We need a bench-top plasma etcher that takes oxide off masked silicon wafers, one wafer at a time. It's for small chip lines and university labs that can't justify a big production tool. They run 100 mm wafers in standard 25-slot cassettes (4.76 mm pitch). The operator loads a cassette and walks away. Etched wafers mustn't go back among unetched ones, and nothing may touch a wafer's front face. I want 30 wafers an hour with a one-minute etch, even within 5% across the wafer. The process people ask for up to 600 W at 13.56 MHz, 2 to 4 mbar, four process gases (fluorocarbons, SF6, helium, oxygen) and a cleaning gas.

It has to fit 1250 mm wide, 1000 deep and 650 high when closed, not counting cord and hoses, and weigh no more than 190 kg. The labs have 200 to 240 V single phase on a 30 A outlet, air at 5.5 bar, nitrogen, and a chiller giving 3 L/min at 3 bar. Gas, nitrogen and water come on 6.35 mm tube. Their pump gives 10 L/s through a KF40 flange, and their exhaust duct is 4 inch. Fingers must not reach the closing chamber (ISO 13857). One technician should be able to open it for cleaning without lifting gear. The outer covers are a separate job; just leave fixings and an interlock for them.

We'll build 100 a year, and I'd like the build cost under $45,000. We're an ordinary equipment maker: machining, sheet metal and welding in house, and suppliers for castings, mouldings, extrusions, ceramics, plating, circuit boards and vacuum hardware. Show me a layout before you detail anything.

---

**What two minutes per wafer allow**

Thirty wafers an hour is 120 s each, and the etch takes 60. Pumping, venting and handling share the rest, so loading and unloading must not wait on each other. Etched wafers need their own cassette. That suggests a straight line: full cassette on one side, chamber in the middle, empty cassette on the other.

One arm could serve both cassettes, but it would have to pass the chamber, 214 mm across at the door, and make two carrying trips in series. I use two arms and two elevators. The receiving station is the sending one turned through 180°, so nearly all its machined parts are common.

**Moving a wafer 430 mm with a short arm**

The cassettes' axes lie 430 mm from the chamber's. A blade that only slides faces one way, but it must face outward in the cassette and inward over the chamber. A blade that only turns enters the cassette on an arc and hits its sides. So each arm does both: two reaches of 158 plus a slide of 114 make 430.

The slide is a miniature rail with an 8 mm lead screw. A stepper turns the arm directly; the load is a light blade with a 10 g wafer, and leaving out a gearbox saves cost and backlash.

The wafer's back rests on three rubber pads inside a 101 mm recess. The recess lets the wafer wander about 1.1 mm. The ring around the chuck slopes out to a radius of 51.75, so it catches a wafer 1.75 off centre.

Each elevator has 120 mm of travel; 24 pitches of 4.76 need 114.2. Its screw has a 2 mm lead on 8 mm diameter, shallow enough to hold the cassette without a brake.

**The chuck is the door**

A slot in the chamber's side would need a gate valve on both sides, since wafers pass straight through. Instead, the lower electrode drops 50 mm to open the chamber and rises to seal it: one seal and one cylinder.

The 50 mm is spent as follows. The frame plate and finger ring reach 13.2 below the sealing plane and the wafer ring stands 20 above the electrode's flange. That leaves 16.8 for blade and wafer. The blade passes 2 above the wafer ring. Four 3 mm pins lift the wafer, with 1.5 between each pin and the blade's tongue.

A 50 mm bore at 5.5 bar pushes with 1963 mm² × 0.55 = 1080 N. Once pumped down, air pressure holds the door: π × 89.75² × 0.101 = 2.6 kN. The 3.5 mm O-ring sits in a groove 2.6 deep, a squeeze of 26%. The electrode's flange stops against the ceramic isolation ring, so the plate gap of 6 mm comes from machined faces and not from the cylinder.

**Which plate carries the power**

Powering the upper plate would avoid a moving feed. But that plate is bolted to the shell that carries gas, exhaust, gauge and cooling, and each would need an insulated break. I earth it and drive the lower one.

A loop of coaxial cable, 420 mm free length, follows the lift; a sliding contact at this current would wear and arc. The return runs through the shell and frame plate, then 20 silvered bronze fingers onto the nickelled shield. The fingers stand before and behind the wafers' path, so nothing rubs above a wafer. They lift 2.2 mm as the door shuts.

Two motor-driven vacuum capacitors match the 1000 W generator to the plasma. All 600 W entering one water circuit at 1.5 L/min warms it by 600 / (0.025 × 4186) = 5.7 K.

**Even gas, steady pressure**

Gas enters through 91 holes of 0.8 mm in the middle of the upper electrode and leaves through 60 holes of 3.3 mm near its rim. Those 60 holes give 513 mm², close to the 531 mm² of the four drillings behind them, so neither throttles the other badly.

A nitrogen ballast valve sets the pressure. Its 5 standard litres a minute are 84 mbar·L/s, which raises a 10 L/s pump to about 8 mbar, twice what is asked. Each process gas has a filter, valve and flow controller. One final valve shuts all four off from vent gas.

**Materials and processes at 100 a year**

The chamber shell is turned from 6061 aluminium. Stainless conducts about a tenth of the heat, and a casting risks pores that open into a seal groove. The water jacket, plugs and exhaust head are welded on first; then the shell is stress relieved and its sealing faces cut, because welding would move finished ones.

The electrodes are hard anodised where plasma reaches them. The isolation ring, wafer ring and pins are alumina, which withstands fluorine. The gas manifold and lines are 316L.

Panels are laser-cut and folded 5052, 2 and 3 mm thick, with pressed-in nuts. Press tools or castings would have to be paid off over 100 machines a year. The base is welded 45 mm steel tube under a 5 mm deck. The elevator and arm parts we machine ourselves are 6061.

Generator, flow controllers, capacitors, cylinders, steppers, guides, gas valves, vacuum gauge and foreline hose are bought. Developing any of them for 100 machines a year makes no sense.

**Opening it, and keeping fingers out**

Chamber, gas lines and display sit on a 10 mm plate that hinges at the rear. Two hand screws free it, and two 350 N gas springs raise it 50° and lock. The upper O-rings sit in dovetail grooves, so they don't fall out when the parts below them come off.

Wafers pass under the lid through slots 12 mm high, opening to 18 wide where an arm's hub passes. The slots' outer faces stand at 256 mm and the door's edge at 107, leaving 149; the standard asks 120. The stop button, an open lid or an open cover vents the lift cylinder, and the door sinks once no vacuum holds it.

**Order of assembly**

Weld and paint the base, then bolt on the floor plate with its posts. Fit the matching network, arm tracks, lift and elevators while the sides are open. Walls, generator and power box follow, then the track deck, arms and platforms. The lid is built on the bench, with seals and electrode fitted from below, and pinned on last. Harnesses and hoses are laid while their places are still open, the last of them across the hinge. Then come a leak test and a proof of every interlock.

**Check against the brief**

- Size: met. 1118 wide, 888 deep from cord clamp to lid handle, 585 high, against 1250, 1000 and 650, before the outer covers.
- Mass: met as modelled, at an estimated 168 kg of the 190. The missing drip trays and the outer covers have 22 kg between them.
- Throughput: to be tested. Handling with the door open should take about 15 s at the drives' speeds; pump-down and venting are unproven.
- Evenness within 5%: to be tested.
- Power: the generator has 1000 W for the 600 asked; delivery into the plasma is to be tested. The load capacitor may work near the low end of its range, so the coil is trimmed on the first machine.
- Pressure: 2 to 4 mbar lies inside the ballast's calculated range; control is to be tested.
- Gases and cassettes: met. Four process lines, one cleaning line, and separate cassettes in and out.
- Front face untouched: met at the chamber. Pads, pins and chuck touch the back, the ring only the edge. Between wafers in the cassette the blade's 2 mm tip has 4.76 − 0.525 − 2 = 2.2 mm to spare, above and below together; the arm's sag and the slots' tolerances must still be set against that.
- Finger safety: met at the chamber, 149 against 120.
- Connections: met. KF40, 6.35 mm tube and the 101.6 mm collar fit.
- Water: to be tested. The two circuits need 1.5 L/min each, all of the chiller's 3 L/min, and left alone they wouldn't share it equally: the shell's has 1.1 m of hose, the electrode's 1.9 m and a flow switch. So an adjustable throttle on the shell's outlet holds that circuit back, and the electrode's must be shown to pass its 1.5 L/min within the 3 bar.
- Mains: 9 A at 230 V, or about 10.4 A at 200 V, is well inside the 30 A outlet. The generator and the control transformer are bought for 200 to 240 V, the transformer with tappings that are set to the lab's voltage. Units for 230 V alone would run 13% low at 200, where 10% is the usual allowance. Running at 200 V is to be tested.
- Opening by one technician: to be tested. The springs lift the lid unaided, at the price of roughly 90 N at the handle to close it. The pump port and the lid's gas and water inlets tilt with it, so the lab's lines need flexible ends, whose bends are still to be worked out.
- Covers: fixings and interlock are there. The right bay's cover needs louvres over the generator's outlet, and an inlet for the air it draws down the elevator's well.
- Cost: not costed. The parts list must be priced against the $45,000 before release. Shared station parts, folded sheet, direct-drive arms and bought units serve it.

Some weak spots stay open. The contact fingers wipe once per wafer and are a wear part, so a life test must set when they're changed. No sensor sees the wafer on the chuck; recess, pads and sloped ring place it. With the operator away that isn't enough, and a sensor has to be added. Arms, pins and lift share the space over the chuck, and only the sequence and its switches keep them apart; the lift valve needs a hard-wired interlock with both arms. There is no drip tray under the water fittings. That can't stay either: a leak could run across the floor to the 230 V parts and cause a shock or a fire, so drained trays must catch it, and their room beside the lift's moving hoses has to be worked out. The model that follows misses all three needs; it can't be released until the sensor, the interlock and the trays are in.

design.py (build123d, millimetres) builds the pieces and their assembly, and ends with product, the parts list, where each made piece names the folder of its shop programs. Its other words: bodies: what moves as one, the first standing still; joins: how the copies of a body hold; joints: a tree, each at 0 in the pose drawn; stops: copies that meet at the end of a range; loops: pins that close a linkage; couples: gears, screws, belts and cables; springs: their two ends; order: each copy with the way it comes from, and how far; show: about six seconds of the product at work; bends: pressed aside as the other moves; yearly: how many are made in a year; spec: the ratings, loads, sizes and flows of such a product; drives: what moves each axis; tools: tool points with their payload; harnesses: wires and cables with their ends, holds and runs, cut to length. Part 1 of 10:

FILE: design.py
"""Single-wafer inline RF plasma etcher, with its top and bay covers off. The rear faces -y."""
import functools
import math

from build123d import *


# ---------------------------------------------------------------- sizes
# Panels have their origin at the machine's datum: on the floor, under the middle of the base's rear face.
# Chamber parts have it on the chamber's axis, elevator and arm parts on the axis of their column or pivot.
SHEET, THICK_SHEET, BOARD = 2, 3, 1.6  # every fold has an inside radius of one thickness
LIP, LIP_SCREW, EDGE_SCREW = 18, 11, 8.5  # width of a screwed flange; its screws from the fold, inside and on the skin

# Base
BASE_HALF, BASE_TOP = 559, 81
BASE_DEPTH = 680
TUBE, TUBE_WALL, BASE_DECK = 45, 4, 5
RAIL_Z = BASE_TOP - BASE_DECK - TUBE / 2
CROSS_RAIL_X = 160
FOOT_X, FOOT_IN, FOOT_HIGH, FOOT_PAD = 526, 24, 25, 6
FLOOR_HALF, FLOOR_TOP = 300, 87
FRONT_Y = 660  # inner face of the operator's side
FOOT_STUD, FOOT_PAD_D, RAIL_VENT, PEG_HOLE, PEG_X, PEG_IN = 8, 30, 5, 8, 535, 50
RATING_AT, RATING_PLATE = (-13.5, 55.5), (63, 46, 0.5)  # x, z; width, height, thickness

# Centre chassis
POST, POST_X, POST_TOP = 20, 233, 364
REAR_POST_Y, FRONT_POST_Y = 15, 590
WALL_X = POST_X + POST / 2
BAY_TOP = 330
EXHAUST = (-21, 212)  # x, z
EXHAUST_PLATE, EXHAUST_SCREWS, EXHAUST_HOLE, COLLAR_D, COLLAR_LONG, MESH_PITCH = 125, 105, 64, 101.6, 42, 4.5
HARNESS_HOLE, AIR_HOLE = (-201, 136), (215, 304)  # x, z
COAX_HOLE, BUS_HOLE, MAINS_HOLE, SUPPLY_HOLE, BRACE_HOLE = (200, 300), (50, 250), (42, 112), (318, 300), (40, 490)  # cable ways: y, z
CABLE_WAY = 22
SERVICE_X, SUPPLY_Z, CHUCK_COOLANT_Z = (161, 211), 181, 131  # air and nitrogen above, coolant below
LEDGE_X, LEDGE_Y = 294, (105, 228)
PILLARS = [(x, y) for x in (-200, 200) for y in (300, 635)]
DECK_HALF, DECK_REAR = 338, 396
HARNESS_WAY, AIR_WAY, UNION_HOLE, HINGE_FOOT_Z, HINGE_BACK, HINGE_SHOULDER, HINGE_EYE = 38, 11, 11.5, 305, 22, 15.5, 8
PILLAR_D, CLEAT_HALF, CLEAT_DEEP, CLEAT_HIGH, WALL_STEP_Y, WALL_FOOT_Y, MESH_RIM, MESH_WEB = 10, 215, 15, 20, 252, 32, 9, 1.1
DECK_TONGUE, HUB_SLOT, HUB_OVERRUN = 190, 18, 10
# The wafers pass under the lid through slots of 12 (18 at an arm's hub), 149 from the door: ISO 13857 asks 120
WAFER_SLOT, SILL_X, SILL_WIDE, SILL_Y, LINTEL_REAR = (342, 354), 251, 10, (372, 659), 240

# Bays
RIGHT_WALL_X, RIGHT_BAY_Y, BAY_PANEL_X = 505, 394, (225, 520)
LEFT_WALL_X, LEFT_BAY_Y = -526, 370
OPTION_X, OPTION_Z, OPTION_PITCH, OPTION_SCREWS = 310, 135, 50, 31.5  # four empty places for further inlets
RECORDER = (399, 103)  # x, z
SKIRT_TOP, PARTITION_X, PARTITION_RETURN = 280, 340.5, 44
OPTIONS, OPTION_HOLE, OPTION_SCREW_HOLE, ARCH_X, ARCH_TOP = 4, 14, 5, (335, 361), 106
INTAKE_Z, INTAKE_PITCH, INTAKE_COUNT, INTAKE_SLOT, BUTTON_HOLE = 150, 14, 21, (70, 5), 22.5
BOARD_SIZES = {"Control board": (260, 180), "Motion board": (230, 180), "Relay board": (160, 100), "Gas board": (140, 100), "Display board": (460, 170), "Detector board": (76, 46)}

# Power box
POWER_RIGHT, POWER_REAR, POWER_BOTTOM, POWER_SEAM = -213, -170, 72, 184
POWER_STEP_Y, POWER_INNER_X, POWER_FRONT = -40, -312, 210
COVER_SCREW_X, COVER_SCREW_PITCH = -368.5, 61.25
GLAND = (-413, 106)  # x, z
VENT_AT, VENT_PITCH, VENT_GRIDS, VENT_D = (-412, 94.5), 12.7, [(9, 15), (8, 16)], 4.5  # two grids, staggered
POWER_SOCKET_X, POWER_SOCKET_Y, FUSE_X = (-423, -361), 230, -463
DIN_Y, FAN_AT, SHELF_HOLE, FRONT_HOLES = -84, (-420, 255), (-243, -135), [(-490, 275), (-490, 235)]
CONTACTOR_X, TERMINAL_X, CONTROL_BREAKER_X, DIN_X, TERMINAL_PITCH, POLE_PITCH = -432, -401, -370, -383, 8.2, 17.8
MAIN_SWITCH, SWITCH_WINDOW, SWITCH_SCREWS, SUPPLY_AT, SHELF_NOTCH = (-95, 262), (38.5, 36.5), (19, 52.4), (77, 252), ((-505, -305), -142)
HOOD_SLOT, HOOD_SLOT_AT, GLAND_HOLE, SOCKET_LEDGE = (8, 5), (-390.5, 196), 25.5, 42
GRILLE_PITCH, GRILLE_COUNT, GRILLE_SLOT, TRAY_TAB_Z, TRAY_APRON, LINER_RETURN = 8, 9, (66, 5), (94, 163), 26, 110

# Lid
LID_HALF, LID_TOP, LID_CORNER, LID_NOTCH_Z = 260, 582, 10, 394
PLATE_UNDER, PLATE_TOP = 367, 377
HINGE_Y, HINGE_Z, HINGE_PIN, LID_OPEN, LID_OVERRUN = 12, 385, 8, 50, 5
STRUT_X, STRUT_FOOT, STRUT_HEAD = 160, (90, 162), (215, 350)  # y, z of the pins
LID_SCREW_LIFT = 12.5
PORT_X, PORT_Z, PORT_SCREWS = 14, 527, (70, 50)
SHELL_COOLANT_X, SHELL_COOLANT_Z = (18, 49), 413.5
D_ROW_Z, D_ROW_X, D_SIDE = 394.5, (-172, -110, -45.5), (-241, 513.5)
D_SHELL = {25: 38.4, 15: 24.7}  # width by ways; the screws stand 8.6 further apart
D_REAR, D_CUT_OUT = {25: (41.3, 10.7, 3), 15: (27.5, 10.7, 3)}, {25: (42.5, 11.4, 3.35), 15: (28.8, 11.4, 3.35)}  # width, height, corner
BNC_Z, LAMP_TEST_Z = (477, 424), 555
CLEAN_X, NEEDLE_Z, CLEAN_IN_Z, VENT_IN_Z = 248, 523, 436.5, 415.5
COCK_DROOP, COCK_STEM = 25, 148  # the nitrogen cock's flow axis below level; its stem from +x
RIGHT_BRACE_X, LEFT_BRACE_X = 225, -215.5  # their faces toward the middle
BEZEL_TOP, DISPLAY_HALF, DISPLAY_Z = 578, 233, 487
READOUT_X, READOUT_Z, LAMP_Z, KEY_X, KEY_Z = range(-150, 151, 100), 530, 490, range(-125, 126, 50), 440
INTERLOCK_X, INTERLOCK_Y = (197, 247), (88, 142)

# Gas sticks
GAS_X = [93 + 38 * k for k in range(4)]
GAS_AXIS = 12.7
TRAY_TOP = PLATE_TOP + SHEET
GAS_Z = TRAY_TOP + GAS_AXIS
FILTER_END, MFC_START, MFC_LONG, MANIFOLD_Y, WELD_STUB = 44, 100, 124, (254, 286), 8
CLEAN_VALVE_X, VENT_VALVE_X, GAS_OUT_X, FINAL_VALVE_X, GALLERY_D, FEED_D = 207, 165, 146, 112, 5, 4.5
MOUNT_SIDE, MOUNT_SCREWS, MOUNT_PORTS, C_SEAL = 28.6, (-10.9, 10.9), 7.75, (7.4, 0.6)  # SEMI F82 surface mount, 1.125 inch with C-seals
MIXING_Y = 8  # the galleries before and behind the final valve
OUTLET_Y = MIXING_Y + MOUNT_PORTS
GAS_TUBE, GAS_BORE, GAS_BEND, TUBE_GRIP = 6.35, 4.55, 15, 8
FACE_SEAL, BULKHEAD, PIPE_THREAD, N_THREAD, FEED_THREAD = 14.29, 11.11, 9.73, 15.88, 29  # 9/16-18, 7/16-20, G1/8, 5/8-24, M29 x 1.5

# Chamber: z from the frame plate's top
WAFER_Y, WAFER_D, WAFER_T, WAFER_FLAT = 470, 100, 0.525, 32.5
RING_HIGH, GAP, SHOWER_TOP, SHELL_FLANGE, SHELL_TOP = 18, 6, 40, 34, 82
DOOR_SEAL_R, RING_SEAL_R, BACK_SEAL_R, PLENUM_SEAL_R = 89.75, 104.75, 81.75, 66.75
DOVETAIL_D, DOVETAIL_ANGLE, DOVETAIL_DEEP, DOVETAIL_ENTRY, DOVETAIL_CORD = 6, 60, 2.6, 6.5, 3.5
PASSAGE_Z, HEAD_PORT_Z, HEAD_TOP, HEAD_FLAT, STUB = 67, 125, 160, 29, 24
GAS_INLET, EXHAUST_R, BALLAST_AT, THERMOSTAT_AT = (42, -42), 93, (-4, 45), (-66, -66)
SHELL_R, WATER_LAND, PLENUM_HIGH, SUMP_D, SUMP_Z = 110, 5, 10, 50, 57
HEAD_SPIGOT, HEAD_CAP, STUB_SEAT, WELD_PLAY = (56, 3), (52, 4), 1.5, 0.05  # seats of welded pieces: diameter and depth; their play a side
PASSAGE_D, PLUG_D, PLUG_SEAT, EXHAUST_D, INLET_BORE, SWITCH_SEAT = 16, 20, 5, 13, (4.6, 33), (20, 36)
SHOWER_HOLE, SHOWER_THICK, CHANNEL_DEEP, SMALL_SEAL_DEEP = 0.8, 3, 12, 1.5
KF_RIM, KF_SLOPE, PUMP_NECK, PUMP_BOSS, BALLAST_BORE = 3, math.tan(math.radians(15)), 26, 60, (4, 18)
KF = {40: (55, 41.2, 44.5, 35), 16: (30, 17.2, 20, 16)}  # outside, recess, tube, bore
KF_WEB, FORELINE_X, FORELINE_D = 3.9, -170, 48
VALVE_LONG, VALVE_SEAT, VALVE_SIDE, BONNET, VALVE_STROKE = 72, 8, 42, 10, 10

# Lower electrode and lift
LIFT_STROKE, PIN_STROKE, PIN_SQUARE, PIN_SUNK = 50, 10, 40, 0.5
CHUCK_FLANGE, INSULATOR, SHIELD_FLOOR, SHIELD_R, SHIELD_RIM = 14, 20, 6, 107, -8
SHIELD_UNDER = -CHUCK_FLANGE - INSULATOR - SHIELD_FLOOR
LIFT_BASE_TOP, LIFT_PLATE_Z, LIFT_POST_SQUARE, LIFT_ROD_X = 95, (200, 214), 100, 75
RF_FEED, CHUCK_PORTS = (0, -82), [(-16, 58), (16, 58)]

# Elevators: x from the chamber's axis, y from the wafers' path
SENSOR_X, PLATFORM_X, PLATFORM_Z, SEAT_Z = 407, (344, 480), (331, 341), 338
CASSETTE_X, PLATFORM_HALF = 430, 64  # the wafers' axis, over the H-bar
ELEVATOR_HOME_Z, SLIDE_HOME, LID_SWITCH_AT = 310, (140, 25), (-120, 630)  # 5 under the top of the stroke; x, y in the beam; x, y in the deck
COLUMN_X, COLUMN_ROD_Y, COLUMN_MOTOR_Z, COLUMN_TOP, ELEVATOR_STROKE = 323, 40, 125, 317, 120
SLOT_PITCH = 4.76  # 25-slot cassette for 100 mm wafers
CARRIAGE_Z, CARRIAGE_X, RIB_Y, RIB = (270, 315), (-14, 16), 24, 8

# Arms
REACH, PARK_X, BLADE_Z, ARM_SWING = 158, 160, 349, 90
BEAM_Z, LEG_X, LEG_SCREW_Y, RAIL_X, RAIL_LONG = (240, 250), (125, 280), (20, 60), 203, 190
SADDLE_Z, TURN_MOTOR_Z, SLIDE_MOTOR_X, SLIDE_SCREW_Y, SLIDE_SCREW_Z = 263, 317, 266, 58, 275
ELEVATOR_LEAD, SLIDE_LEAD = 2, 8

# Matching network and generator
MATCH_HALF, MATCH_Y, MATCH_TOP, MATCH_WALL_Y, MATCH_MOTOR_Y = 118, (120, 375), 195, (166, 176), 129
CAPACITOR_X, CAPACITOR_Z, TUNE_LONG, LOAD_LONG, STRAP_Z = 70, 140, 140, 115, 108
COIL_Y, COIL_Z, COIL_R, COIL_PITCH, COIL_TURNS, COIL_TUBE = 330, 150, 27, 12, 3.5, 6  # 0.53 microhenry
COIL_LEG, BLOCKING_AT = COIL_Z - STRAP_Z + 2, (-CAPACITOR_X, 335)
GENERATOR_AT, GENERATOR = (370, 230), (216, 280, 133)
# The generator draws 39 l/s of room air down the well and through a foam collar, and blows it out through the bay's outer wall: 96 cm2 each way
GENERATOR_AIR_Z, INFLOW_X, INFLOW_HIGH, COLLAR, COLLAR_WIDE = 158, (348, 460), 86, (204, 108), 10
OUTFLOW_AT, AIR_SLOT, AIR_PITCH, AIR_SLOTS = (52, 200), (100, 7), (10, 110), (7, 2)

UP, DOWN, RIGHT, LEFT, FRONT, REAR = (0, 0, 1), (0, 0, -1), (1, 0, 0), (-1, 0, 0), (0, 1, 0), (0, -1, 0)
ORIGIN, HOME, CUT = (0, 0, 0), Location(), Mode.SUBTRACT
CENTRE = Pos(0, WAFER_Y, 0)
CHAMBER = CENTRE * Pos(0, 0, PLATE_TOP)
CHUCK = CHAMBER * Pos(0, 0, -LIFT_STROKE)
STATIONS = {"send": CENTRE, "receive": CENTRE * Rot(0, 0, 180)}

FOLDING, PLATE, STEEL, STAINLESS, ALUMINA = "aluminium 5052-H32", "aluminium 6061-T6", "mild steel S235", "stainless steel 316L", "ceramic Al2O3"
GOLD, PALE_GOLD, DULL_GOLD = "#d0aa40 anodised", "#e6cf92 anodised", "#c6a95c anodised"
BLACK, HARD, BRIGHT, BASE_PAINT = "black anodised", "dark grey anodised", "aluminium", "#242022 paint"


# ---------------------------------------------------------------- features
def facing(point, way=UP, across=None):
    """The plane through a point whose z runs along a way."""
    return Plane(origin=point, z_dir=way, x_dir=across or (FRONT if abs(tuple(way)[0]) > 0.9 else RIGHT))


def at(point, way=UP, across=None):
    return Location(facing(point, way, across))


def on_rear(spot, y=0):
    return (spot[0], y, spot[1])


def circle_of(radius, count, z=0, start=0):
    turns = [math.radians(start + 360 * k / count) for k in range(count)]
    return [(radius * math.cos(a), radius * math.sin(a), z) for a in turns]


def grid(xs, ys, zs):
    """Every point of the given x, y and z, each a number or several."""
    xs, ys, zs = ([v] if isinstance(v, (int, float)) else v for v in (xs, ys, zs))
    return [(x, y, z) for x in xs for y in ys for z in zs]


def both(half, middle=0):
    return (middle - half, middle + half)


def block(x, y, z, mode=Mode.ADD):
    with Locations(tuple(sum(span) / 2 for span in (x, y, z))):
        Box(*(abs(span[1] - span[0]) for span in (x, y, z)), mode=mode)


def boss(d, long, points=ORIGIN, way=UP, mode=Mode.ADD):
    with Locations(*[at(p, way) for p in (points if isinstance(points, list) else [points])]):
        Cylinder(d / 2, long, align=(Align.CENTER, Align.CENTER, Align.MIN), mode=mode)


def bore(d, deep, points=ORIGIN, way=UP):
    boss(d, deep, points, way, CUT)


def hexagon(flats, long, point=ORIGIN, way=UP, mode=Mode.ADD, turn=0):
    with BuildSketch(facing(point, way)) as section:
        RegularPolygon(flats / 2, 6, major_radius=False, rotation=turn)
    extrude(section.sketch, long, mode=mode)


def outline(plane, corners):
    """A sketch through corners (u, v) or (u, v, radius)."""
    with BuildSketch(plane) as sketch:
        Polygon(*[c[:2] for c in corners], align=None)
        for corner in corners:
            if len(corner) == 3:
                fillet(sketch.vertices().sort_by_distance((*corner[:2], 0))[0], corner[2])
    return sketch.sketch


def rectangle(u, v, radius=0):
    return [(*c, radius) if radius else c for c in ((u[0], v[0]), (u[1], v[0]), (u[1], v[1]), (u[0], v[1]))]


def centred(wide, high, radius=0):
    return rectangle(both(wide / 2), both(high / 2), radius)


def symmetric(half):
    """A half outline and its mirror image about u = 0."""
    return half + [(-c[0], *c[1:]) for c in half[::-1]]


def slab(axis, span, corners, mode=Mode.ADD):
    """An outline extruded over a span of an axis; its corners are (y, z) for X, (x, z) for Y and (x, y) for Z."""
    plane, way = {"X": (Plane.YZ.offset(min(span)), RIGHT), "Y": (Plane.XZ.offset(-min(span)), FRONT), "Z": (Plane.XY.offset(min(span)), UP)}[axis]
    extrude(outline(plane, corners), abs(span[1] - span[0]), dir=way, mode=mode)


def turned(profile, point=ORIGIN, way=UP, mode=Mode.ADD):
    """A profile of (radius, height) revolved about the way through a point."""
    plane = facing(point, way)
    revolve(outline(Plane(origin=point, x_dir=plane.x_dir, z_dir=-plane.y_dir), profile).faces(), Axis(point, way), mode=mode)


def ring(radii, z, mode=Mode.ADD):
    turned(rectangle(radii, z), mode=mode)


def tapped(d, deep, point=ORIGIN, way=UP):
    """A blind thread, with its core drilled two pitches deeper."""
    core, bottom = (d - PITCH[d]) / 2, deep + 2 * PITCH[d]
    turned([(0, 0), (d / 2, 0), (d / 2, deep), (core, deep), (core, bottom), (0, bottom + 0.6 * core)], point, way, CUT)


def pipe_port(d, deep, point, way):
    """A G1/8 port that goes on as a drilling."""
    tapped(PIPE_THREAD, 7.5, point, way)
    bore(d, deep, point, way)


def drilled(d, deep, point, way):
    turned([(0, 0), (d / 2, 0), (d / 2, deep), (0, deep + 0.3 * d)], point, way, CUT)


def stud(d, root, tip):
    """The outline of a male thread from its shoulder: relief, thread, chamfer."""
    pitch, core = math.copysign(PITCH[d], tip - root), round(d / 2 - 0.75 * PITCH[d], 1)
    return [(core, root), (core, root + 2 * pitch), (d / 2, root + 2 * pitch), (d / 2, tip - 0.75 * pitch), (core, tip), (0, tip)]


def flange(edge, back, way, reach=LIP, t=SHEET):
    """A square fold along an edge (the two ends of the sharp outside corner); back points into the sheet, way along the new leg."""
    start, end, back, way = Vector(edge[0]), Vector(edge[1]), Vector(back), Vector(way)
    along, long, relief = (end - start).normalized(), (end - start).length, 2 * t + 0.5
    clear = Plane(origin=start - along * relief, x_dir=back, z_dir=back.cross(way))
    extrude(outline(clear, rectangle((0, 2 * t), (0, t))), long + 2 * relief, dir=along, mode=CUT)
    with BuildSketch(Plane(origin=start, x_dir=back, z_dir=back.cross(way))) as fold:
        with Locations((2 * t, 2 * t)):
            Circle(2 * t)
            Circle(t, mode=CUT)
        Rectangle(2 * t, 2 * t, align=Align.MIN, mode=Mode.INTERSECT)
        with Locations((0, 2 * t)):
            Rectangle(t, reach - 2 * t, align=Align.MIN)
    extrude(fold.sketch, long, dir=along)


def pipe(points, d=GAS_TUBE, inside=GAS_BORE, bend=GAS_BEND):
    """A tube through points, bent to one radius at each corner."""
    points = [Vector(p) for p in points]
    with BuildLine() as path:
        last = points[0]
        for before, corner, after in zip(points, points[1:], points[2:]):
            come, go = (corner - before).normalized(), (after - corner).normalized()
            short = bend * math.tan(math.radians(come.get_angle(go)) / 2)
            Line(last, corner - come * short)
            last = corner + go * short
            TangentArc(corner - come * short, last, tangent=come)
        Line(last, points[-1])
    tube_along(path.wire(), points[0], points[1] - points[0], d, inside)


def tube_along(path, start, heading, d, inside):
    with BuildSketch(Plane(origin=start, z_dir=heading)) as section:
        Circle(d / 2)
        Circle(inside / 2, mode=CUT)
    sweep(section.sketch, path)


def dovetail(radius, deep, z=0):
    """A groove in the face at z that keeps the O-ring in a part that opens; the cutter goes in by a hole, which also vents it."""
    mouth = DOVETAIL_D / 2 - abs(deep) / math.tan(math.radians(DOVETAIL_ANGLE))
    turned([(radius - mouth, z), (radius + mouth, z), (radius + DOVETAIL_D / 2, z + deep), (radius - DOVETAIL_D / 2, z + deep)], mode=CUT)
    bore(DOVETAIL_ENTRY, abs(deep), (radius, 0, z), (0, 0, deep))


def d_shape(wide, high, radius):
    """A D connector's section, with flanks of 10 degrees."""
    corner = wide / 2 + radius * (math.tan(math.radians(50)) - 1)
    return symmetric([(corner - high * math.tan(math.radians(10)), -high / 2, radius), (corner, high / 2, radius)])


def d_cut_out(ways, k):
    """The IEC 60807 opening for a D socket's rear shell."""
    extrude(outline(Plane(place_of(f"D socket {ways}-{k}")), d_shape(*D_CUT_OUT[ways])), THICK_SHEET, both=True, mode=CUT)


def o_ring(inside, cord):
    Torus((inside + cord) / 2, cord / 2)


# ---------------------------------------------------------------- parts list and fastenings
PIECES, PLACES, BODY_OF, HARDWARE, FASTENINGS, JOINS = {}, {}, {}, {}, [], []
PITCH = {2: 0.4, 3: 0.5, 4: 0.7, 5: 0.8, 6: 1, 8: 1.25, 10: 1.5, 12: 1, FACE_SEAL: 1.411, BULKHEAD: 1.27, PIPE_THREAD: 0.907, N_THREAD: 1.058, FEED_THREAD: 1.5}
CLEARANCE = {2: 2.4, 3: 3.4, 4: 4.5, 5: 5.5, 6: 6.6, 8: 9, 10: 11}
HEADS = {"ISO4762": {2: (3.8, 2), 3: (5.5, 3), 4: (7, 4), 5: (8.5, 5), 6: (10, 6), 8: (13, 8), 10: (16, 10)},
         "ISO7045": {3: (5.6, 2.4), 4: (8, 3.1), 5: (9.5, 3.7), 6: (12, 4.6)}, "ISO7380": {4: (7.6, 2.2)}}  # across, high
COUNTERBORE = {3: 6.5, 4: 8, 5: 9.5, 6: 11, 10: 17}
CLINCH = {3: (4.2, 6.3, 1.5), 4: (5.4, 7.9, 2)}  # shank, body, height
NUTS = {3: (5.5, 2.4), 4: (7, 3.2)}  # across flats, high
CAP, PAN, BUTTON, FLAT = "ISO4762", "ISO7045", "ISO7380", "ISO10642"
KINDS = {CAP: "Cap screw", PAN: "Pan screw", BUTTON: "Button screw", FLAT: "Countersunk screw", "CLINCH": "Clinch nut", "STANDOFF": "Standoff"}
STANDOFF = 10


def enter(name, entry, places, body):
    """Adds copies of a piece to the parts list, on one body or one each, and gives their names."""
    PIECES.setdefault(name, entry)
    names = []
    for k, place in enumerate(places if isinstance(places, list) else [places]):
        PLACES.setdefault(name, []).append(place)
        names.append(f"{name}-{len(PLACES[name])}")
        BODY_OF[names[-1]] = body if isinstance(body, str) else body[k]
    return names


def made(name, material, finish, places=HOME, body="frame", **more):
    enter(name, {"folder": name.lower().replace(" ", "_"), "material": material, "finish": finish, **more}, places, body)
    return functools.cache


def bought(name, sold_as, material, finish, grams, places=HOME, body="frame", **more):
    enter(name, {"bought": sold_as, "material": material, "finish": finish, "grams": grams, **more}, places, body)
    return functools.cache


def copies(name, shape):
    return [place * shape for place in PLACES[name]]


def named(*names):
    """The copies meant by names of copies, or of pieces (all their copies)."""
    return [c for n in names for c in ([f"{n}-{k + 1}" for k in range(len(PLACES[n]))] if n in PLACES else [n])]


def place_of(copy):
    name, _, number = copy.rpartition("-")
    return PLACES[name][int(number) - 1]


def join(first, second, how):
    """Joins the copies of one piece to those of another, shared out in turn."""
    a, b = named(first), named(second)
    count = max(len(a), len(b))
    JOINS.extend([a[k * len(a) // count], b[k * len(b) // count], how] for k in range(count))


def thread(d, start, end, male=True, pitch=None):
    start, end = ((0, 0, p) if isinstance(p, (int, float)) else p for p in (start, end))
    return {"male": male, "d": d, "pitch": pitch or PITCH[d], "from": list(start), "to": list(end)}


def hardware(standard, places, body):
    kind, size = standard.split()
    HARDWARE[f"{KINDS[kind]} {size}"] = standard
    return enter(f"{KINDS[kind]} {size}", {"bought": standard, "finish": "stainless"}, places, body)


def direction(place, way=UP):
    return [round(v, 4) + 0 for v in (place * Pos(way)).position - place.position]


def point(place, spot=ORIGIN):
    return [round(v, 3) + 0 for v in (place * Pos(spot)).position]


def fasten(kind, d, long, points, way, stack, frame=HOME, clinch=0, standoff=False, sink=0, grip=0, aside=None):
    """Screws with their heads at points, running along a way through a stack of copies into its last one.
    That is tapped, or has clinch nuts so far from the heads, or standoffs. sink: depth of a counterbore; grip: from the heads to a bought unit's thread;
    aside: the sideways move that brings them out from under a flange. On motors and moving bodies, outside the vacuum, screws go in with threadlocker."""
    stack = [n if n in BODY_OF else n + "-1" for n in stack]
    heads, body = [frame * at(p, [-v for v in way]) for p in points], BODY_OF[stack[-1]]
    nuts = []
    if clinch:
        nuts = hardware(f"CLINCH M{d}", [h * at((0, 0, -clinch), DOWN) for h in heads], body)
    elif standoff:
        nuts = hardware(f"STANDOFF M3x{STANDOFF}", [h * Pos(0, 0, -BOARD - STANDOFF) for h in heads], body)
    elif grip and "bought" in (entry := PIECES[stack[-1].rpartition("-")[0]]):
        for head in heads:
            own = place_of(stack[-1]).inverse() * head
            hole = thread(d, *([round(v, 2) + 0 for v in (own * Pos(0, 0, z)).position] for z in (-grip, -long - PITCH[d])), male=False)
            if hole not in entry.setdefault("threads", []):
                entry["threads"].append(hole)
    JOINS.extend([pressed, stack[-1], "press"] for pressed in nuts)
    screws = hardware(f"{kind} M{d}x{long}", heads, body) if kind else []
    FASTENINGS.append({"kind": kind, "d": d, "long": long, "heads": heads, "copies": stack, "sink": sink, "aside": aside, "screws": screws, "nuts": nuts})


@functools.cache
def hole_form(profile):
    with BuildPart() as form:
        turned(profile)
    return form.part.solid()


def screw_holes(name):
    """Cuts a piece's clearance holes, counterbores, countersinks, nut seats and tapped holes."""
    holes = {}
    for row in FASTENINGS:
        d, long, pitch = row["d"], row["long"], PITCH[row["d"]]
        clear, core = CLEARANCE[d] / 2, (d - pitch) / 2
        for k, copy in enumerate(row["copies"]):
            if copy.rpartition("-")[0] != name:
                continue
            if copy == row["copies"][-1] and row["nuts"]:
                profile = rectangle((0, CLINCH[d][0] / 2), (0, -max(long, BOARD + STANDOFF)))
            elif copy == row["copies"][-1]:
                full, bottom = -long - 1.5 * pitch, -long - 3.5 * pitch
                profile = [(0, 0), (d / 2, 0), (d / 2, full), (core, full), (core, bottom), (0, bottom - 0.6 * core)]
            elif k == 0 and row["kind"] == FLAT:
                profile = [(0, 0), (1.12 * d, 0), (clear, clear - 1.12 * d), (clear, -long), (0, -long)]
            elif k == 0 and row["sink"]:
                profile = [(0, row["sink"]), (COUNTERBORE[d] / 2, row["sink"]), (COUNTERBORE[d] / 2, 0), (clear, 0), (clear, -long), (0, -long)]
            else:
                profile = rectangle((0, clear), (0, -long))
            for head in row["heads"]:
                own = place_of(copy).inverse() * head
                holes[tuple(round(v, 2) + 0 for v in own.position)] = hole_form(tuple(profile)).moved(own)
    add(list(holes.values()), mode=CUT)


def screw(standard):
    kind, size = standard.split()
    d, long = map(int, size[1:].split("x"))
    across, high = (2.24 * d, 0) if kind == FLAT else HEADS[kind][d]
    if kind == FLAT:
        head = [(d / 2, -0.62 * d), (across / 2, 0)]
    elif kind == CAP:
        head = [(d / 2, 0), (across / 2, 0), (across / 2, high)]
    else:
        head = [(d / 2, 0), (across / 2, 0), (across / 2, high, 0.65 * high)]
    with BuildPart() as piece:
        turned([(0, -long), (0.4 * d, -long), (d / 2, 0.1 * d - long), *head, (0, high)])
        if kind == PAN:
            block(both(0.45 * d), both(0.1 * d), (high / 2, high), CUT)
            block(both(0.1 * d), both(0.45 * d), (high / 2, high), CUT)
        else:
            hexagon((0.8 if kind == CAP else 0.62) * d, 0.4 * d, (0, 0, high), DOWN, CUT)
    return piece.part


def nut(standard):
    d = int(standard.split()[1][1])
    shank, across, high = CLINCH[d]
    with BuildPart() as piece:
        if standard.startswith("STANDOFF"):
            ring((d / 2, shank / 2), (0, STANDOFF))
        else:
            turned([(d / 2, -0.9), (shank / 2, -0.9), (shank / 2, 0), (across / 2, 0), (across / 2, high), (d / 2, high)])
    return piece.part


def plain_nut(d):
    hexagon(*NUTS[d])
    bore(d, NUTS[d][1])


def hexagon_post(d, long):
    """A male-female spacer, its stud downward."""
    hexagon(NUTS[d][0], long, turn=30)
    boss(d, 2 * d, way=DOWN)


def make_button_screw_m4x8():
    return screw("ISO7380 M4x8")


def make_cap_screw_m10x16():
    return screw("ISO4762 M10x16")


def make_cap_screw_m2x12():
    return screw("ISO4762 M2x12")


def make_cap_screw_m3x10():
    return screw("ISO4762 M3x10")


def make_cap_screw_m3x12():
    return screw("ISO4762 M3x12")


def make_cap_screw_m3x50():
    return screw("ISO4762 M3x50")


def make_cap_screw_m3x8():
    return screw("ISO4762 M3x8")


def make_cap_screw_m4x12():
    return screw("ISO4762 M4x12")


def make_cap_screw_m4x16():
    return screw("ISO4762 M4x16")


def make_cap_screw_m4x25():
    return screw("ISO4762 M4x25")


def make_cap_screw_m4x35():
    return screw("ISO4762 M4x35")


def make_cap_screw_m4x55():
    return screw("ISO4762 M4x55")


def make_cap_screw_m5x10():
    return screw("ISO4762 M5x10")


def make_cap_screw_m5x16():
    return screw("ISO4762 M5x16")


def make_cap_screw_m5x20():
    return screw("ISO4762 M5x20")


def make_cap_screw_m5x25():
    return screw("ISO4762 M5x25")


def make_cap_screw_m5x50():
    return screw("ISO4762 M5x50")


def make_cap_screw_m5x8():
    return screw("ISO4762 M5x8")


def make_cap_screw_m6x20():
    return screw("ISO4762 M6x20")


def make_cap_screw_m6x30():
    return screw("ISO4762 M6x30")


def make_cap_screw_m6x35():
    return screw("ISO4762 M6x35")


def make_clinch_nut_m3():
    return nut("CLINCH M3")


def make_clinch_nut_m4():
    return nut("CLINCH M4")


def make_countersunk_screw_m3x12():
    return screw("ISO10642 M3x12")


def make_countersunk_screw_m3x8():
    return screw("ISO10642 M3x8")


def make_countersunk_screw_m5x16():
    return screw("ISO10642 M5x16")


def make_countersunk_screw_m5x20():
    return screw("ISO10642 M5x20")


def make_countersunk_screw_m5x12():
    return screw("ISO10642 M5x12")


def make_countersunk_screw_m8x20():
    return screw("ISO10642 M8x20")


def make_pan_screw_m3x4():
    return screw("ISO7045 M3x4")


def make_pan_screw_m3x6():
    return screw("ISO7045 M3x6")


def make_pan_screw_m4x10():
    return screw("ISO7045 M4x10")


def make_pan_screw_m4x30():
    return screw("ISO7045 M4x30")


def make_pan_screw_m4x6():
    return screw("ISO7045 M4x6")


def make_pan_screw_m4x8():
    return screw("ISO7045 M4x8")


def make_pan_screw_m6x12():
    return screw("ISO7045 M6x12")


def make_pan_screw_m6x16():
    return screw("ISO7045 M6x16")


def make_pan_screw_m6x8():
    return screw("ISO7045 M6x8")


def make_standoff_m3x10():
    return nut("STANDOFF M3x10")


# ---------------------------------------------------------------- base
FEET = grid(both(FOOT_X), (FOOT_IN, BASE_DEPTH - FOOT_IN), 0)


def rail(long, mitred):
    """Square tube along x; a mitred one has its long side toward -y."""
    slab("X", both(long / 2), rectangle(both(TUBE / 2), both(TUBE / 2), TUBE_WALL + 1))
    slab("X", both(long / 2), rectangle(both(TUBE / 2 - TUBE_WALL), both(TUBE / 2 - TUBE_WALL), 1), CUT)
    for side in (-1, 1) if mitred else ():
        slab("Z", both(TUBE), [(side * long / 2, -TUBE / 2), (side * long / 2, TUBE / 2), (side * (long / 2 - TUBE), TUBE / 2)], CUT)


@made("Long rail", STEEL, BASE_PAINT, [Pos(0, TUBE / 2, RAIL_Z), Pos(0, BASE_DEPTH - TUBE / 2, RAIL_Z) * Rot(0, 0, 180)])
def make_long_rail():
    with BuildPart() as piece:
        rail(2 * BASE_HALF, True)
        bore(CLEARANCE[FOOT_STUD], TUBE_WALL, grid(both(FOOT_X), FOOT_IN - TUBE / 2, -TUBE / 2))  # room for the feet's studs, and vents
        screw_holes("Long rail")
    return piece.part


@made("End rail", STEEL, BASE_PAINT, [Pos(s * (BASE_HALF - TUBE / 2), BASE_DEPTH / 2, RAIL_Z) * Rot(0, 0, 90 * s) for s in (1, -1)])
def make_end_rail():
    with BuildPart() as piece:
        rail(BASE_DEPTH, True)
    return piece.part


@made("Cross rail", STEEL, BASE_PAINT, [Pos(x, BASE_DEPTH / 2, RAIL_Z) * Rot(0, 0, 90) for x in both(CROSS_RAIL_X)])
def make_cross_rail():
    with BuildPart() as piece:
        rail(BASE_DEPTH - 2 * TUBE, False)
        bore(RAIL_VENT, TUBE_WALL, (0, 0, -TUBE / 2))  # vent
    return piece.part


@made("Base deck", STEEL, BASE_PAINT)
def make_base_deck():
    with BuildPart() as piece:
        block(both(BASE_HALF), (0, BASE_DEPTH), (BASE_TOP - BASE_DECK, BASE_TOP))
        bore(PEG_HOLE, BASE_DECK, grid(both(PEG_X), (PEG_IN, BASE_DEPTH - PEG_IN), BASE_TOP), DOWN)  # for the bay covers' pegs
        screw_holes("Base deck")
    return piece.part


@made("Foot pad", STEEL, BASE_PAINT, [Pos(x, y, FOOT_HIGH) for x, y, _ in FEET])
def make_foot_pad():
    with BuildPart() as piece:
        ring((FOOT_STUD / 2, FOOT_PAD_D / 2), (0, FOOT_PAD))
    return piece.part


@bought("Foot", "rubber machine foot 32 x 25, stud M8 x 16", "rubber NBR", "#3a2c20 rubber", 45, [Pos(p) for p in FEET], threads=[thread(8, FOOT_HIGH, FOOT_HIGH + 16)])
def make_foot():
    with BuildPart() as piece:
        turned([(0, 0), (16, 0, 6), (16, FOOT_HIGH, 5), (4, FOOT_HIGH), (4, FOOT_HIGH + 16), (0, FOOT_HIGH + 16)])
    return piece.part


@made("Rating plate", FOLDING, BRIGHT, at(on_rear(RATING_AT), REAR))
def make_rating_plate():
    with BuildPart() as piece:
        wide, high, thick = RATING_PLATE
        slab("Z", (0, thick), centred(wide, high, 3))
    return piece.part


for end in named("End rail", "Cross rail"):
    join(end, "Long rail", "weld")
for tube in ("Long rail", "End rail", "Cross rail"):
    join("Base deck", tube, "weld")  # stitched from below
JOINS += [[f"Foot pad-{k + 1}", f"Long rail-{k % 2 + 1}", "weld"] for k in range(4)]
join("Rating plate", "Long rail-1", "glue")

# ---------------------------------------------------------------- centre chassis
PANEL_Y = (SHEET, SHEET + THICK_SHEET)  # the centre rear panel lies behind the bay's
WALL_OUT = WALL_X + SHEET
DECK_UNDER = BAY_TOP - THICK_SHEET
RIGHT_WAYS, LEFT_WAYS = [(WALL_X, *p) for p in (COAX_HOLE, BUS_HOLE, MAINS_HOLE)], [(-WALL_OUT, *p) for p in (MAINS_HOLE, SUPPLY_HOLE)]
LINER_WAY, SHELF_WAY, BRACE_WAY = (POWER_INNER_X, *MAINS_HOLE), (*SHELF_HOLE, POWER_SEAM - SHEET), (LEFT_BRACE_X - SHEET, *BRACE_HOLE)
FRONT_WAYS = [on_rear(p, POWER_FRONT - SHEET) for p in FRONT_HOLES]


@made("Floor plate", STEEL, "yellow zinc steel")
def make_floor_plate():
    with BuildPart() as piece:
        block(both(FLOOR_HALF), (0, FRONT_Y - 20), (BASE_TOP, FLOOR_TOP))
        screw_holes("Floor plate")
    return piece.part


@made("Right rear post", PLATE, GOLD, Pos(POST_X, REAR_POST_Y, FLOOR_TOP))
def make_right_rear_post():
    with BuildPart() as piece:
        block(both(POST / 2), both(POST / 2), (0, POST_TOP - FLOOR_TOP))
        screw_holes("Right rear post")
    return piece.part


@made("Left rear post", PLATE, GOLD, Pos(-POST_X, REAR_POST_Y, FLOOR_TOP))
def make_left_rear_post():
    with BuildPart() as piece:
        block(both(POST / 2), both(POST / 2), (0, POST_TOP - FLOOR_TOP))
        screw_holes("Left rear post")
    return piece.part


@made("Front post", PLATE, GOLD, [Pos(x, FRONT_POST_Y, FLOOR_TOP) for x in both(POST_X)])
def make_front_post():
    """Carries the lid's front and takes its hand screw"""
    with BuildPart() as piece:
        block(both(POST / 2), both(POST / 2), (0, PLATE_UNDER - FLOOR_TOP))
        tapped(8, 15, (0, 0, PLATE_UNDER - FLOOR_TOP), DOWN)
        screw_holes("Front post")
    return piece.part


@made("Deck pillar", PLATE, BRIGHT, [Pos(x, y, FLOOR_TOP) for x, y in PILLARS])
def make_deck_pillar():
    with BuildPart() as piece:
        boss(PILLAR_D, DECK_UNDER - FLOOR_TOP)
        screw_holes("Deck pillar")
    return piece.part


@made("Rear cleat", PLATE, GOLD, Pos(0, PANEL_Y[1], FLOOR_TOP))
def make_rear_cleat():
    with BuildPart() as piece:
        block(both(CLEAT_HALF), (0, CLEAT_DEEP), (0, CLEAT_HIGH))
        screw_holes("Rear cleat")
    return piece.part


@made("Centre rear panel", FOLDING, GOLD)
def make_centre_rear_panel():
    with BuildPart() as piece:
        block(both(WALL_X), PANEL_Y, (FLOOR_TOP, POST_TOP))
        bore(EXHAUST_HOLE + 2 * (MESH_RIM + 1), PANEL_Y[1], on_rear(EXHAUST), FRONT)
        bore(HARNESS_WAY, PANEL_Y[1], on_rear(HARNESS_HOLE), FRONT)
        bore(AIR_WAY, PANEL_Y[1], on_rear(AIR_HOLE), FRONT)
        bore(UNION_HOLE, PANEL_Y[1], grid(SERVICE_X, 0, (SUPPLY_Z, CHUCK_COOLANT_Z)), FRONT)
        screw_holes("Centre rear panel")
    return piece.part


def side_wall(side, far):
    """Stepped down toward the front to the wafer's slot."""
    slab("X", (side * WALL_X, side * WALL_OUT), [(PANEL_Y[1] + 0.5, FLOOR_TOP), (far, FLOOR_TOP), (far, WAFER_SLOT[0]), (WALL_STEP_Y, WAFER_SLOT[0]), (WALL_STEP_Y, POST_TOP, 5), (PANEL_Y[1] + 0.5, POST_TOP)])
    flange(grid(side * WALL_OUT, (WALL_FOOT_Y, far), FLOOR_TOP), UP, (-side, 0, 0))


@made("Right side wall", FOLDING, GOLD)
def make_right_side_wall():
    with BuildPart() as piece:
        side_wall(1, RIGHT_BAY_Y)
        bore(CABLE_WAY, SHEET, RIGHT_WAYS, RIGHT)
        screw_holes("Right side wall")
    return piece.part


@made("Left side wall", FOLDING, GOLD)
def make_left_side_wall():
    with BuildPart() as piece:
        side_wall(-1, LEFT_BAY_Y)
        bore(CABLE_WAY, SHEET, LEFT_WAYS, RIGHT)
        screw_holes("Left side wall")
    return piece.part


@made("Cover ledge", FOLDING, PALE_GOLD, [Pos(s * WALL_OUT, sum(LEDGE_Y) / 2, BAY_TOP) * Rot(0, 0, 90 - 90 * s) for s in (1, -1)])
def make_cover_ledge():
    with BuildPart() as piece:
        span = both((LEDGE_Y[1] - LEDGE_Y[0]) / 2)
        block((0, LEDGE_X - WALL_OUT - 1.5), span, (-SHEET, 0))
        flange(grid(0, span, 0), RIGHT, DOWN)
        screw_holes("Cover ledge")
    return piece.part


@made("Track deck", PLATE, BRIGHT, CENTRE * Pos(0, 0, DECK_UNDER))
def make_track_deck():
    """Keeps the drives below the wafers' path."""
    with BuildPart() as piece:
        rear, span = DECK_REAR - WAFER_Y, (0, THICK_SHEET)
        slab("Z", span, symmetric([(WALL_X - 2, -DECK_TONGUE, 5), (WALL_X - 2, rear), (DECK_HALF, rear), (DECK_HALF, SILL_Y[1] - WAFER_Y)]))
        block((-DECK_HALF, 0), (SILL_Y[0] - WAFER_Y, rear), span)  # the left bay is the shorter
        bore(2 * SHIELD_R + 4, THICK_SHEET)
        bore(12.5, THICK_SHEET, (LID_SWITCH_AT[0], LID_SWITCH_AT[1] - WAFER_Y, 0))
        for side in (1, -1):
            slab("Z", span, rectangle((side * (REACH - HUB_OVERRUN), side * (CASSETTE_X - REACH + HUB_OVERRUN)), both(HUB_SLOT / 2), 8), CUT)
            slab("Z", span, rectangle(both(POST / 2 + 1, side * POST_X), both(POST / 2 + 1, FRONT_POST_Y - WAFER_Y), 1), CUT)
        screw_holes("Track deck")
    return piece.part


def slot_bar(y, z):
    block(both(SILL_WIDE / 2), y, z)


@made("Rear sill", PLATE, BRIGHT, [Pos(x, 0, 0) for x in both(SILL_X)])
def make_rear_sill():
    with BuildPart() as piece:
        slot_bar((SILL_Y[0], WAFER_Y - HUB_SLOT / 2), (BAY_TOP, WAFER_SLOT[0]))
        screw_holes("Rear sill")
    return piece.part


@made("Front sill", PLATE, BRIGHT, [Pos(x, 0, 0) for x in both(SILL_X)])
def make_front_sill():
    with BuildPart() as piece:
        slot_bar((WAFER_Y + HUB_SLOT / 2, SILL_Y[1]), (BAY_TOP, WAFER_SLOT[0]))
        screw_holes("Front sill")
    return piece.part


@made("Slot lintel", PLATE, BRIGHT, [Pos(x, 0, 0) for x in both(SILL_X)], "lid")
def make_slot_lintel():
    """With the sills it keeps hands from the door; it rises with the lid, whose switch vents the lift."""
    with BuildPart() as piece:
        slot_bar((LINTEL_REAR, SILL_Y[1]), (WAFER_SLOT[1], PLATE_UNDER))
        screw_holes("Slot lintel")
    return piece.part


@made("Hinge post", PLATE, GOLD, [Pos(x, HINGE_Y, HINGE_Z) for x in both(POST_X + 0.5)])
def make_hinge_post():
    """The sloped shoulder clears the open lid's rear panel: the gas springs end the swing."""
    with BuildPart() as piece:
        tilt = math.radians(LID_OPEN + LID_OVERRUN)
        shoulder = [(y, (-HINGE_Y - y * math.cos(tilt)) / math.sin(tilt)) for y in (-HINGE_SHOULDER, -HINGE_BACK)]
        seat, foot = POST_TOP - HINGE_Z, HINGE_FOOT_Z - HINGE_Z
        eye = [(HINGE_EYE, HINGE_EYE, HINGE_EYE - 0.1), (-HINGE_EYE, HINGE_EYE, HINGE_EYE - 0.1), (-HINGE_EYE, -HINGE_EYE, 3.5), (-HINGE_SHOULDER, -HINGE_EYE, 3.5)]
        slab("X", both(POST / 2), [(-HINGE_BACK, foot), (SHEET - HINGE_Y, foot), (SHEET - HINGE_Y, seat), (HINGE_EYE, seat), *eye, *shoulder])
        bore(HINGE_PIN + 0.05, POST, (-POST / 2, 0, 0), RIGHT)
        screw_holes("Hinge post")
    return piece.part


EXHAUST_AT = at(on_rear(EXHAUST, SHEET), REAR)


@made("Exhaust plate", STEEL, "#4a4d5e paint", EXHAUST_AT)
def make_exhaust_plate():
    with BuildPart() as piece:
        slab("Z", (0, THICK_SHEET), rectangle(both(EXHAUST_PLATE / 2), both(EXHAUST_PLATE / 2), 1))
        bore(EXHAUST_HOLE, THICK_SHEET)
        screw_holes("Exhaust plate")
    return piece.part


@made("Exhaust collar", STEEL, "#2a292e paint", EXHAUST_AT * Pos(0, 0, THICK_SHEET))
def make_exhaust_collar():
    """Takes a 4 inch duct."""
    with BuildPart() as piece:
        ring((COLLAR_D / 2 - 3, COLLAR_D / 2), (0, COLLAR_LONG))
    return piece.part


@made("Exhaust mesh", "stainless steel 304", "stainless", EXHAUST_AT * Pos(0, 0, -1))
def make_exhaust_mesh():
    with BuildPart() as piece:
        cells = [c for c in GridLocations(MESH_PITCH, MESH_PITCH, 15, 15).local_locations if c.position.length < EXHAUST_HOLE / 2]
        with BuildSketch():
            Circle(EXHAUST_HOLE / 2 + MESH_RIM)
            with Locations(*cells):
                Rectangle(MESH_PITCH - MESH_WEB, MESH_PITCH - MESH_WEB, mode=CUT)
        extrude(amount=1)
    return piece.part


def grommet(hole, inside, sheet):
    rim = hole / 2 + 2
    turned([(inside / 2, -2), (rim, -2, 1), (rim, 0), (hole / 2, 0), (hole / 2, sheet), (rim, sheet), (rim, sheet + 2, 1), (inside / 2, sheet + 2)])


@bought("Harness grommet", "rubber grommet, hole 38, bore 33", "rubber", "black rubber", 6, at(on_rear(HARNESS_HOLE, SHEET), FRONT))
def make_harness_grommet():
    with BuildPart() as piece:
        grommet(HARNESS_WAY, 33, THICK_SHEET)
    return piece.part


@bought("Hose grommet", "rubber grommet, hole 11, bore 8", "rubber", "#8c8450 rubber", 1, at(on_rear(AIR_HOLE, SHEET), FRONT))
def make_hose_grommet():
    with BuildPart() as piece:
        grommet(AIR_WAY, 8, THICK_SHEET)
    return piece.part


@bought("Wall grommet", "rubber grommet, hole 22, bore 18", "rubber", "black rubber", 2, [*[at(p, RIGHT) for p in (*RIGHT_WAYS, *LEFT_WAYS, LINER_WAY)], at(SHELF_WAY), *[at(p, FRONT) for p in FRONT_WAYS], at(BRACE_WAY, RIGHT)], ["frame"] * 9 + ["lid"])
def make_wall_grommet():
    with BuildPart() as piece:
        grommet(CABLE_WAY, 18, SHEET)
    return piece.part


# Air, nitrogen and electrode coolant in the chassis; shell coolant, cleaning gas and vent nitrogen in the lid
UNIONS = [at(p, REAR) for p in grid(SERVICE_X, SHEET, (SUPPLY_Z, CHUCK_COOLANT_Z)) + grid(SHELL_COOLANT_X, 0, SHELL_COOLANT_Z) + grid(CLEAN_X, 0, (CLEAN_IN_Z, VENT_IN_Z))]
UNION_BODIES, UNION_OUT, UNION_IN, TUBE_NUT = ["frame"] * 4 + ["lid"] * 4, 15, 22, (9.7, 22.4)

@bought("Bulkhead union", "compression bulkhead union for 6.35 tube, 7/16-20", STAINLESS, "stainless", 30, UNIONS, UNION_BODIES, threads=[thread(BULKHEAD, UNION_OUT, -UNION_IN)])
def make_bulkhead_union():
    with BuildPart() as piece:
        boss(BULKHEAD, UNION_IN + UNION_OUT, (0, 0, -UNION_IN))
        hexagon(15.9, 5, turn=30)
        bore(GAS_BORE, UNION_IN + UNION_OUT, (0, 0, -UNION_IN))
        bore(GAS_TUBE, TUBE_GRIP, grid(0, 0, (-UNION_IN, UNION_OUT - TUBE_GRIP)))
    return piece.part


@bought("Bulkhead nut", "lock nut 7/16-20", STAINLESS, "stainless", 5, [p * Pos(0, 0, -THICK_SHEET - 4) for p in UNIONS], UNION_BODIES, threads=[thread(BULKHEAD, 0, 4, False)])
def make_bulkhead_nut():
    with BuildPart() as piece:
        hexagon(15.9, 4, turn=30)
        bore(BULKHEAD, 4)
    return piece.part


@bought("Tube nut", "compression nut 7/16-20 with ferrules for 6.35 tube", STAINLESS, "stainless", 11, [UNIONS[2], UNIONS[7], UNIONS[5]], ["frame", "lid", "lid"], threads=[thread(BULKHEAD, TUBE_NUT[0], UNION_OUT, False)])
def make_tube_nut():
    with BuildPart() as piece:
        hexagon(14.3, TUBE_NUT[1] - TUBE_NUT[0], (0, 0, TUBE_NUT[0]))
        bore(BULKHEAD, UNION_OUT)
        bore(GAS_TUBE, TUBE_NUT[1])
    return piece.part


PANEL_SCREW_X, PANEL_SCREW_Z, HINGE_SCREW_Z = (-200, -75, 75, 200), 100, (326, 354.5)
FLOOR_SCREW_X, FLOOR_SCREW_Y, CLEAT_SCREW_X, WALL_SCREW_Y, WALL_SCREW_Z, LEDGE_SCREWS = both(275), (60, 330, 610), (-140, 0, 140), (45, 320, 350), (130, 235, 340), 30
SILL_SCREW_Y, LINTEL_SCREW_Y = {"Rear sill": (411, 446), "Front sill": (494, 644)}, (270, 450, 630)
fasten(FLAT, 5, 12, grid(FLOOR_SCREW_X, FLOOR_SCREW_Y, FLOOR_TOP), DOWN, ["Floor plate", "Base deck"])
for upright in named("Right rear post", "Left rear post", "Front post"):
    fasten(FLAT, 8, 20, [(0, 0, BASE_TOP - FLOOR_TOP)], UP, ["Floor plate", upright], place_of(upright))
for upright in named("Deck pillar"):
    fasten(FLAT, 5, 16, [(0, 0, BASE_TOP - FLOOR_TOP)], UP, ["Floor plate", upright], place_of(upright))
    fasten(FLAT, 3, 8, [(0, 0, BAY_TOP - FLOOR_TOP)], DOWN, ["Track deck", upright], place_of(upright))
fasten(FLAT, 5, 16, grid(CLEAT_SCREW_X, PANEL_Y[1] + CLEAT_DEEP / 2, BASE_TOP), UP, ["Floor plate", "Rear cleat"])
fasten(PAN, 6, 12, grid(PANEL_SCREW_X, SHEET, PANEL_SCREW_Z), FRONT, ["Centre rear panel", "Rear cleat"])
fasten(PAN, 4, 10, grid(both(EXHAUST_SCREWS / 2), both(EXHAUST_SCREWS / 2), THICK_SHEET), DOWN, ["Exhaust plate", "Centre rear panel"], EXHAUST_AT, clinch=6)
for side, hand, k in ((-1, "Left", 1), (1, "Right", 2)):
    fasten(CAP, 6, 20, grid(side * (POST_X + 0.5), -4, HINGE_SCREW_Z), FRONT, [f"Hinge post-{k}", "Centre rear panel", f"{hand} rear post"], sink=6)
    fasten(PAN, 4, 10, grid(side * WALL_OUT, REAR_POST_Y, WALL_SCREW_Z), (-side, 0, 0), [f"{hand} side wall", f"{hand} rear post"])
    fasten(PAN, 4, 6, grid(side * (WALL_OUT - LIP_SCREW), WALL_SCREW_Y, FLOOR_TOP + SHEET), DOWN, [f"{hand} side wall", "Floor plate"], aside=(-45 * side, 0, 15))
    fasten(PAN, 4, 8, grid(side * WALL_X, both(LEDGE_SCREWS / 2, sum(LEDGE_Y) / 2), BAY_TOP - LIP_SCREW), (side, 0, 0), [f"{hand} side wall", f"Cover ledge-{3 - k}"], clinch=4)
    for sill, spots in SILL_SCREW_Y.items():
        fasten(FLAT, 3, 8, grid(side * SILL_X, spots, DECK_UNDER), UP, ["Track deck", f"{sill}-{k}"])
join("Exhaust collar", "Exhaust plate", "weld")
join("Exhaust mesh", "Exhaust plate", "weld")  # tacked round its rim

# ---------------------------------------------------------------- bays and front
RIGHT_FAR, LEFT_FAR = RIGHT_BAY_Y - SHEET, LEFT_BAY_Y - SHEET


@made("Bay rear panel", FOLDING, PALE_GOLD)
def make_bay_rear_panel():
    with BuildPart() as piece:
        (left, right), notch = BAY_PANEL_X, HINGE_FOOT_Z - 2
        arch = [(ARCH_X[0], BASE_TOP), *[(x, ARCH_TOP, 12) for x in ARCH_X], (ARCH_X[1], BASE_TOP)]
        slab("Y", (0, SHEET), [(left, FLOOR_TOP + 1), (FLOOR_HALF + 3, FLOOR_TOP + 1), (FLOOR_HALF + 3, BASE_TOP), *arch,
                               (right, BASE_TOP), (right, BAY_TOP, LID_CORNER), (WALL_OUT, BAY_TOP), (WALL_OUT, notch), (left, notch)])
        flange(grid((418, RIGHT_WALL_X - 22), 0, BASE_TOP), UP, FRONT)
        for k in range(OPTIONS):
            z = OPTION_Z + k * OPTION_PITCH
            bore(OPTION_HOLE, SHEET, (OPTION_X, 0, z), FRONT)
            bore(OPTION_SCREW_HOLE, SHEET, grid(both(OPTION_SCREWS / 2, OPTION_X), 0, both(OPTION_SCREWS / 2, z)), FRONT)
        d_cut_out(15, 3)
        screw_holes("Bay rear panel")
    return piece.part
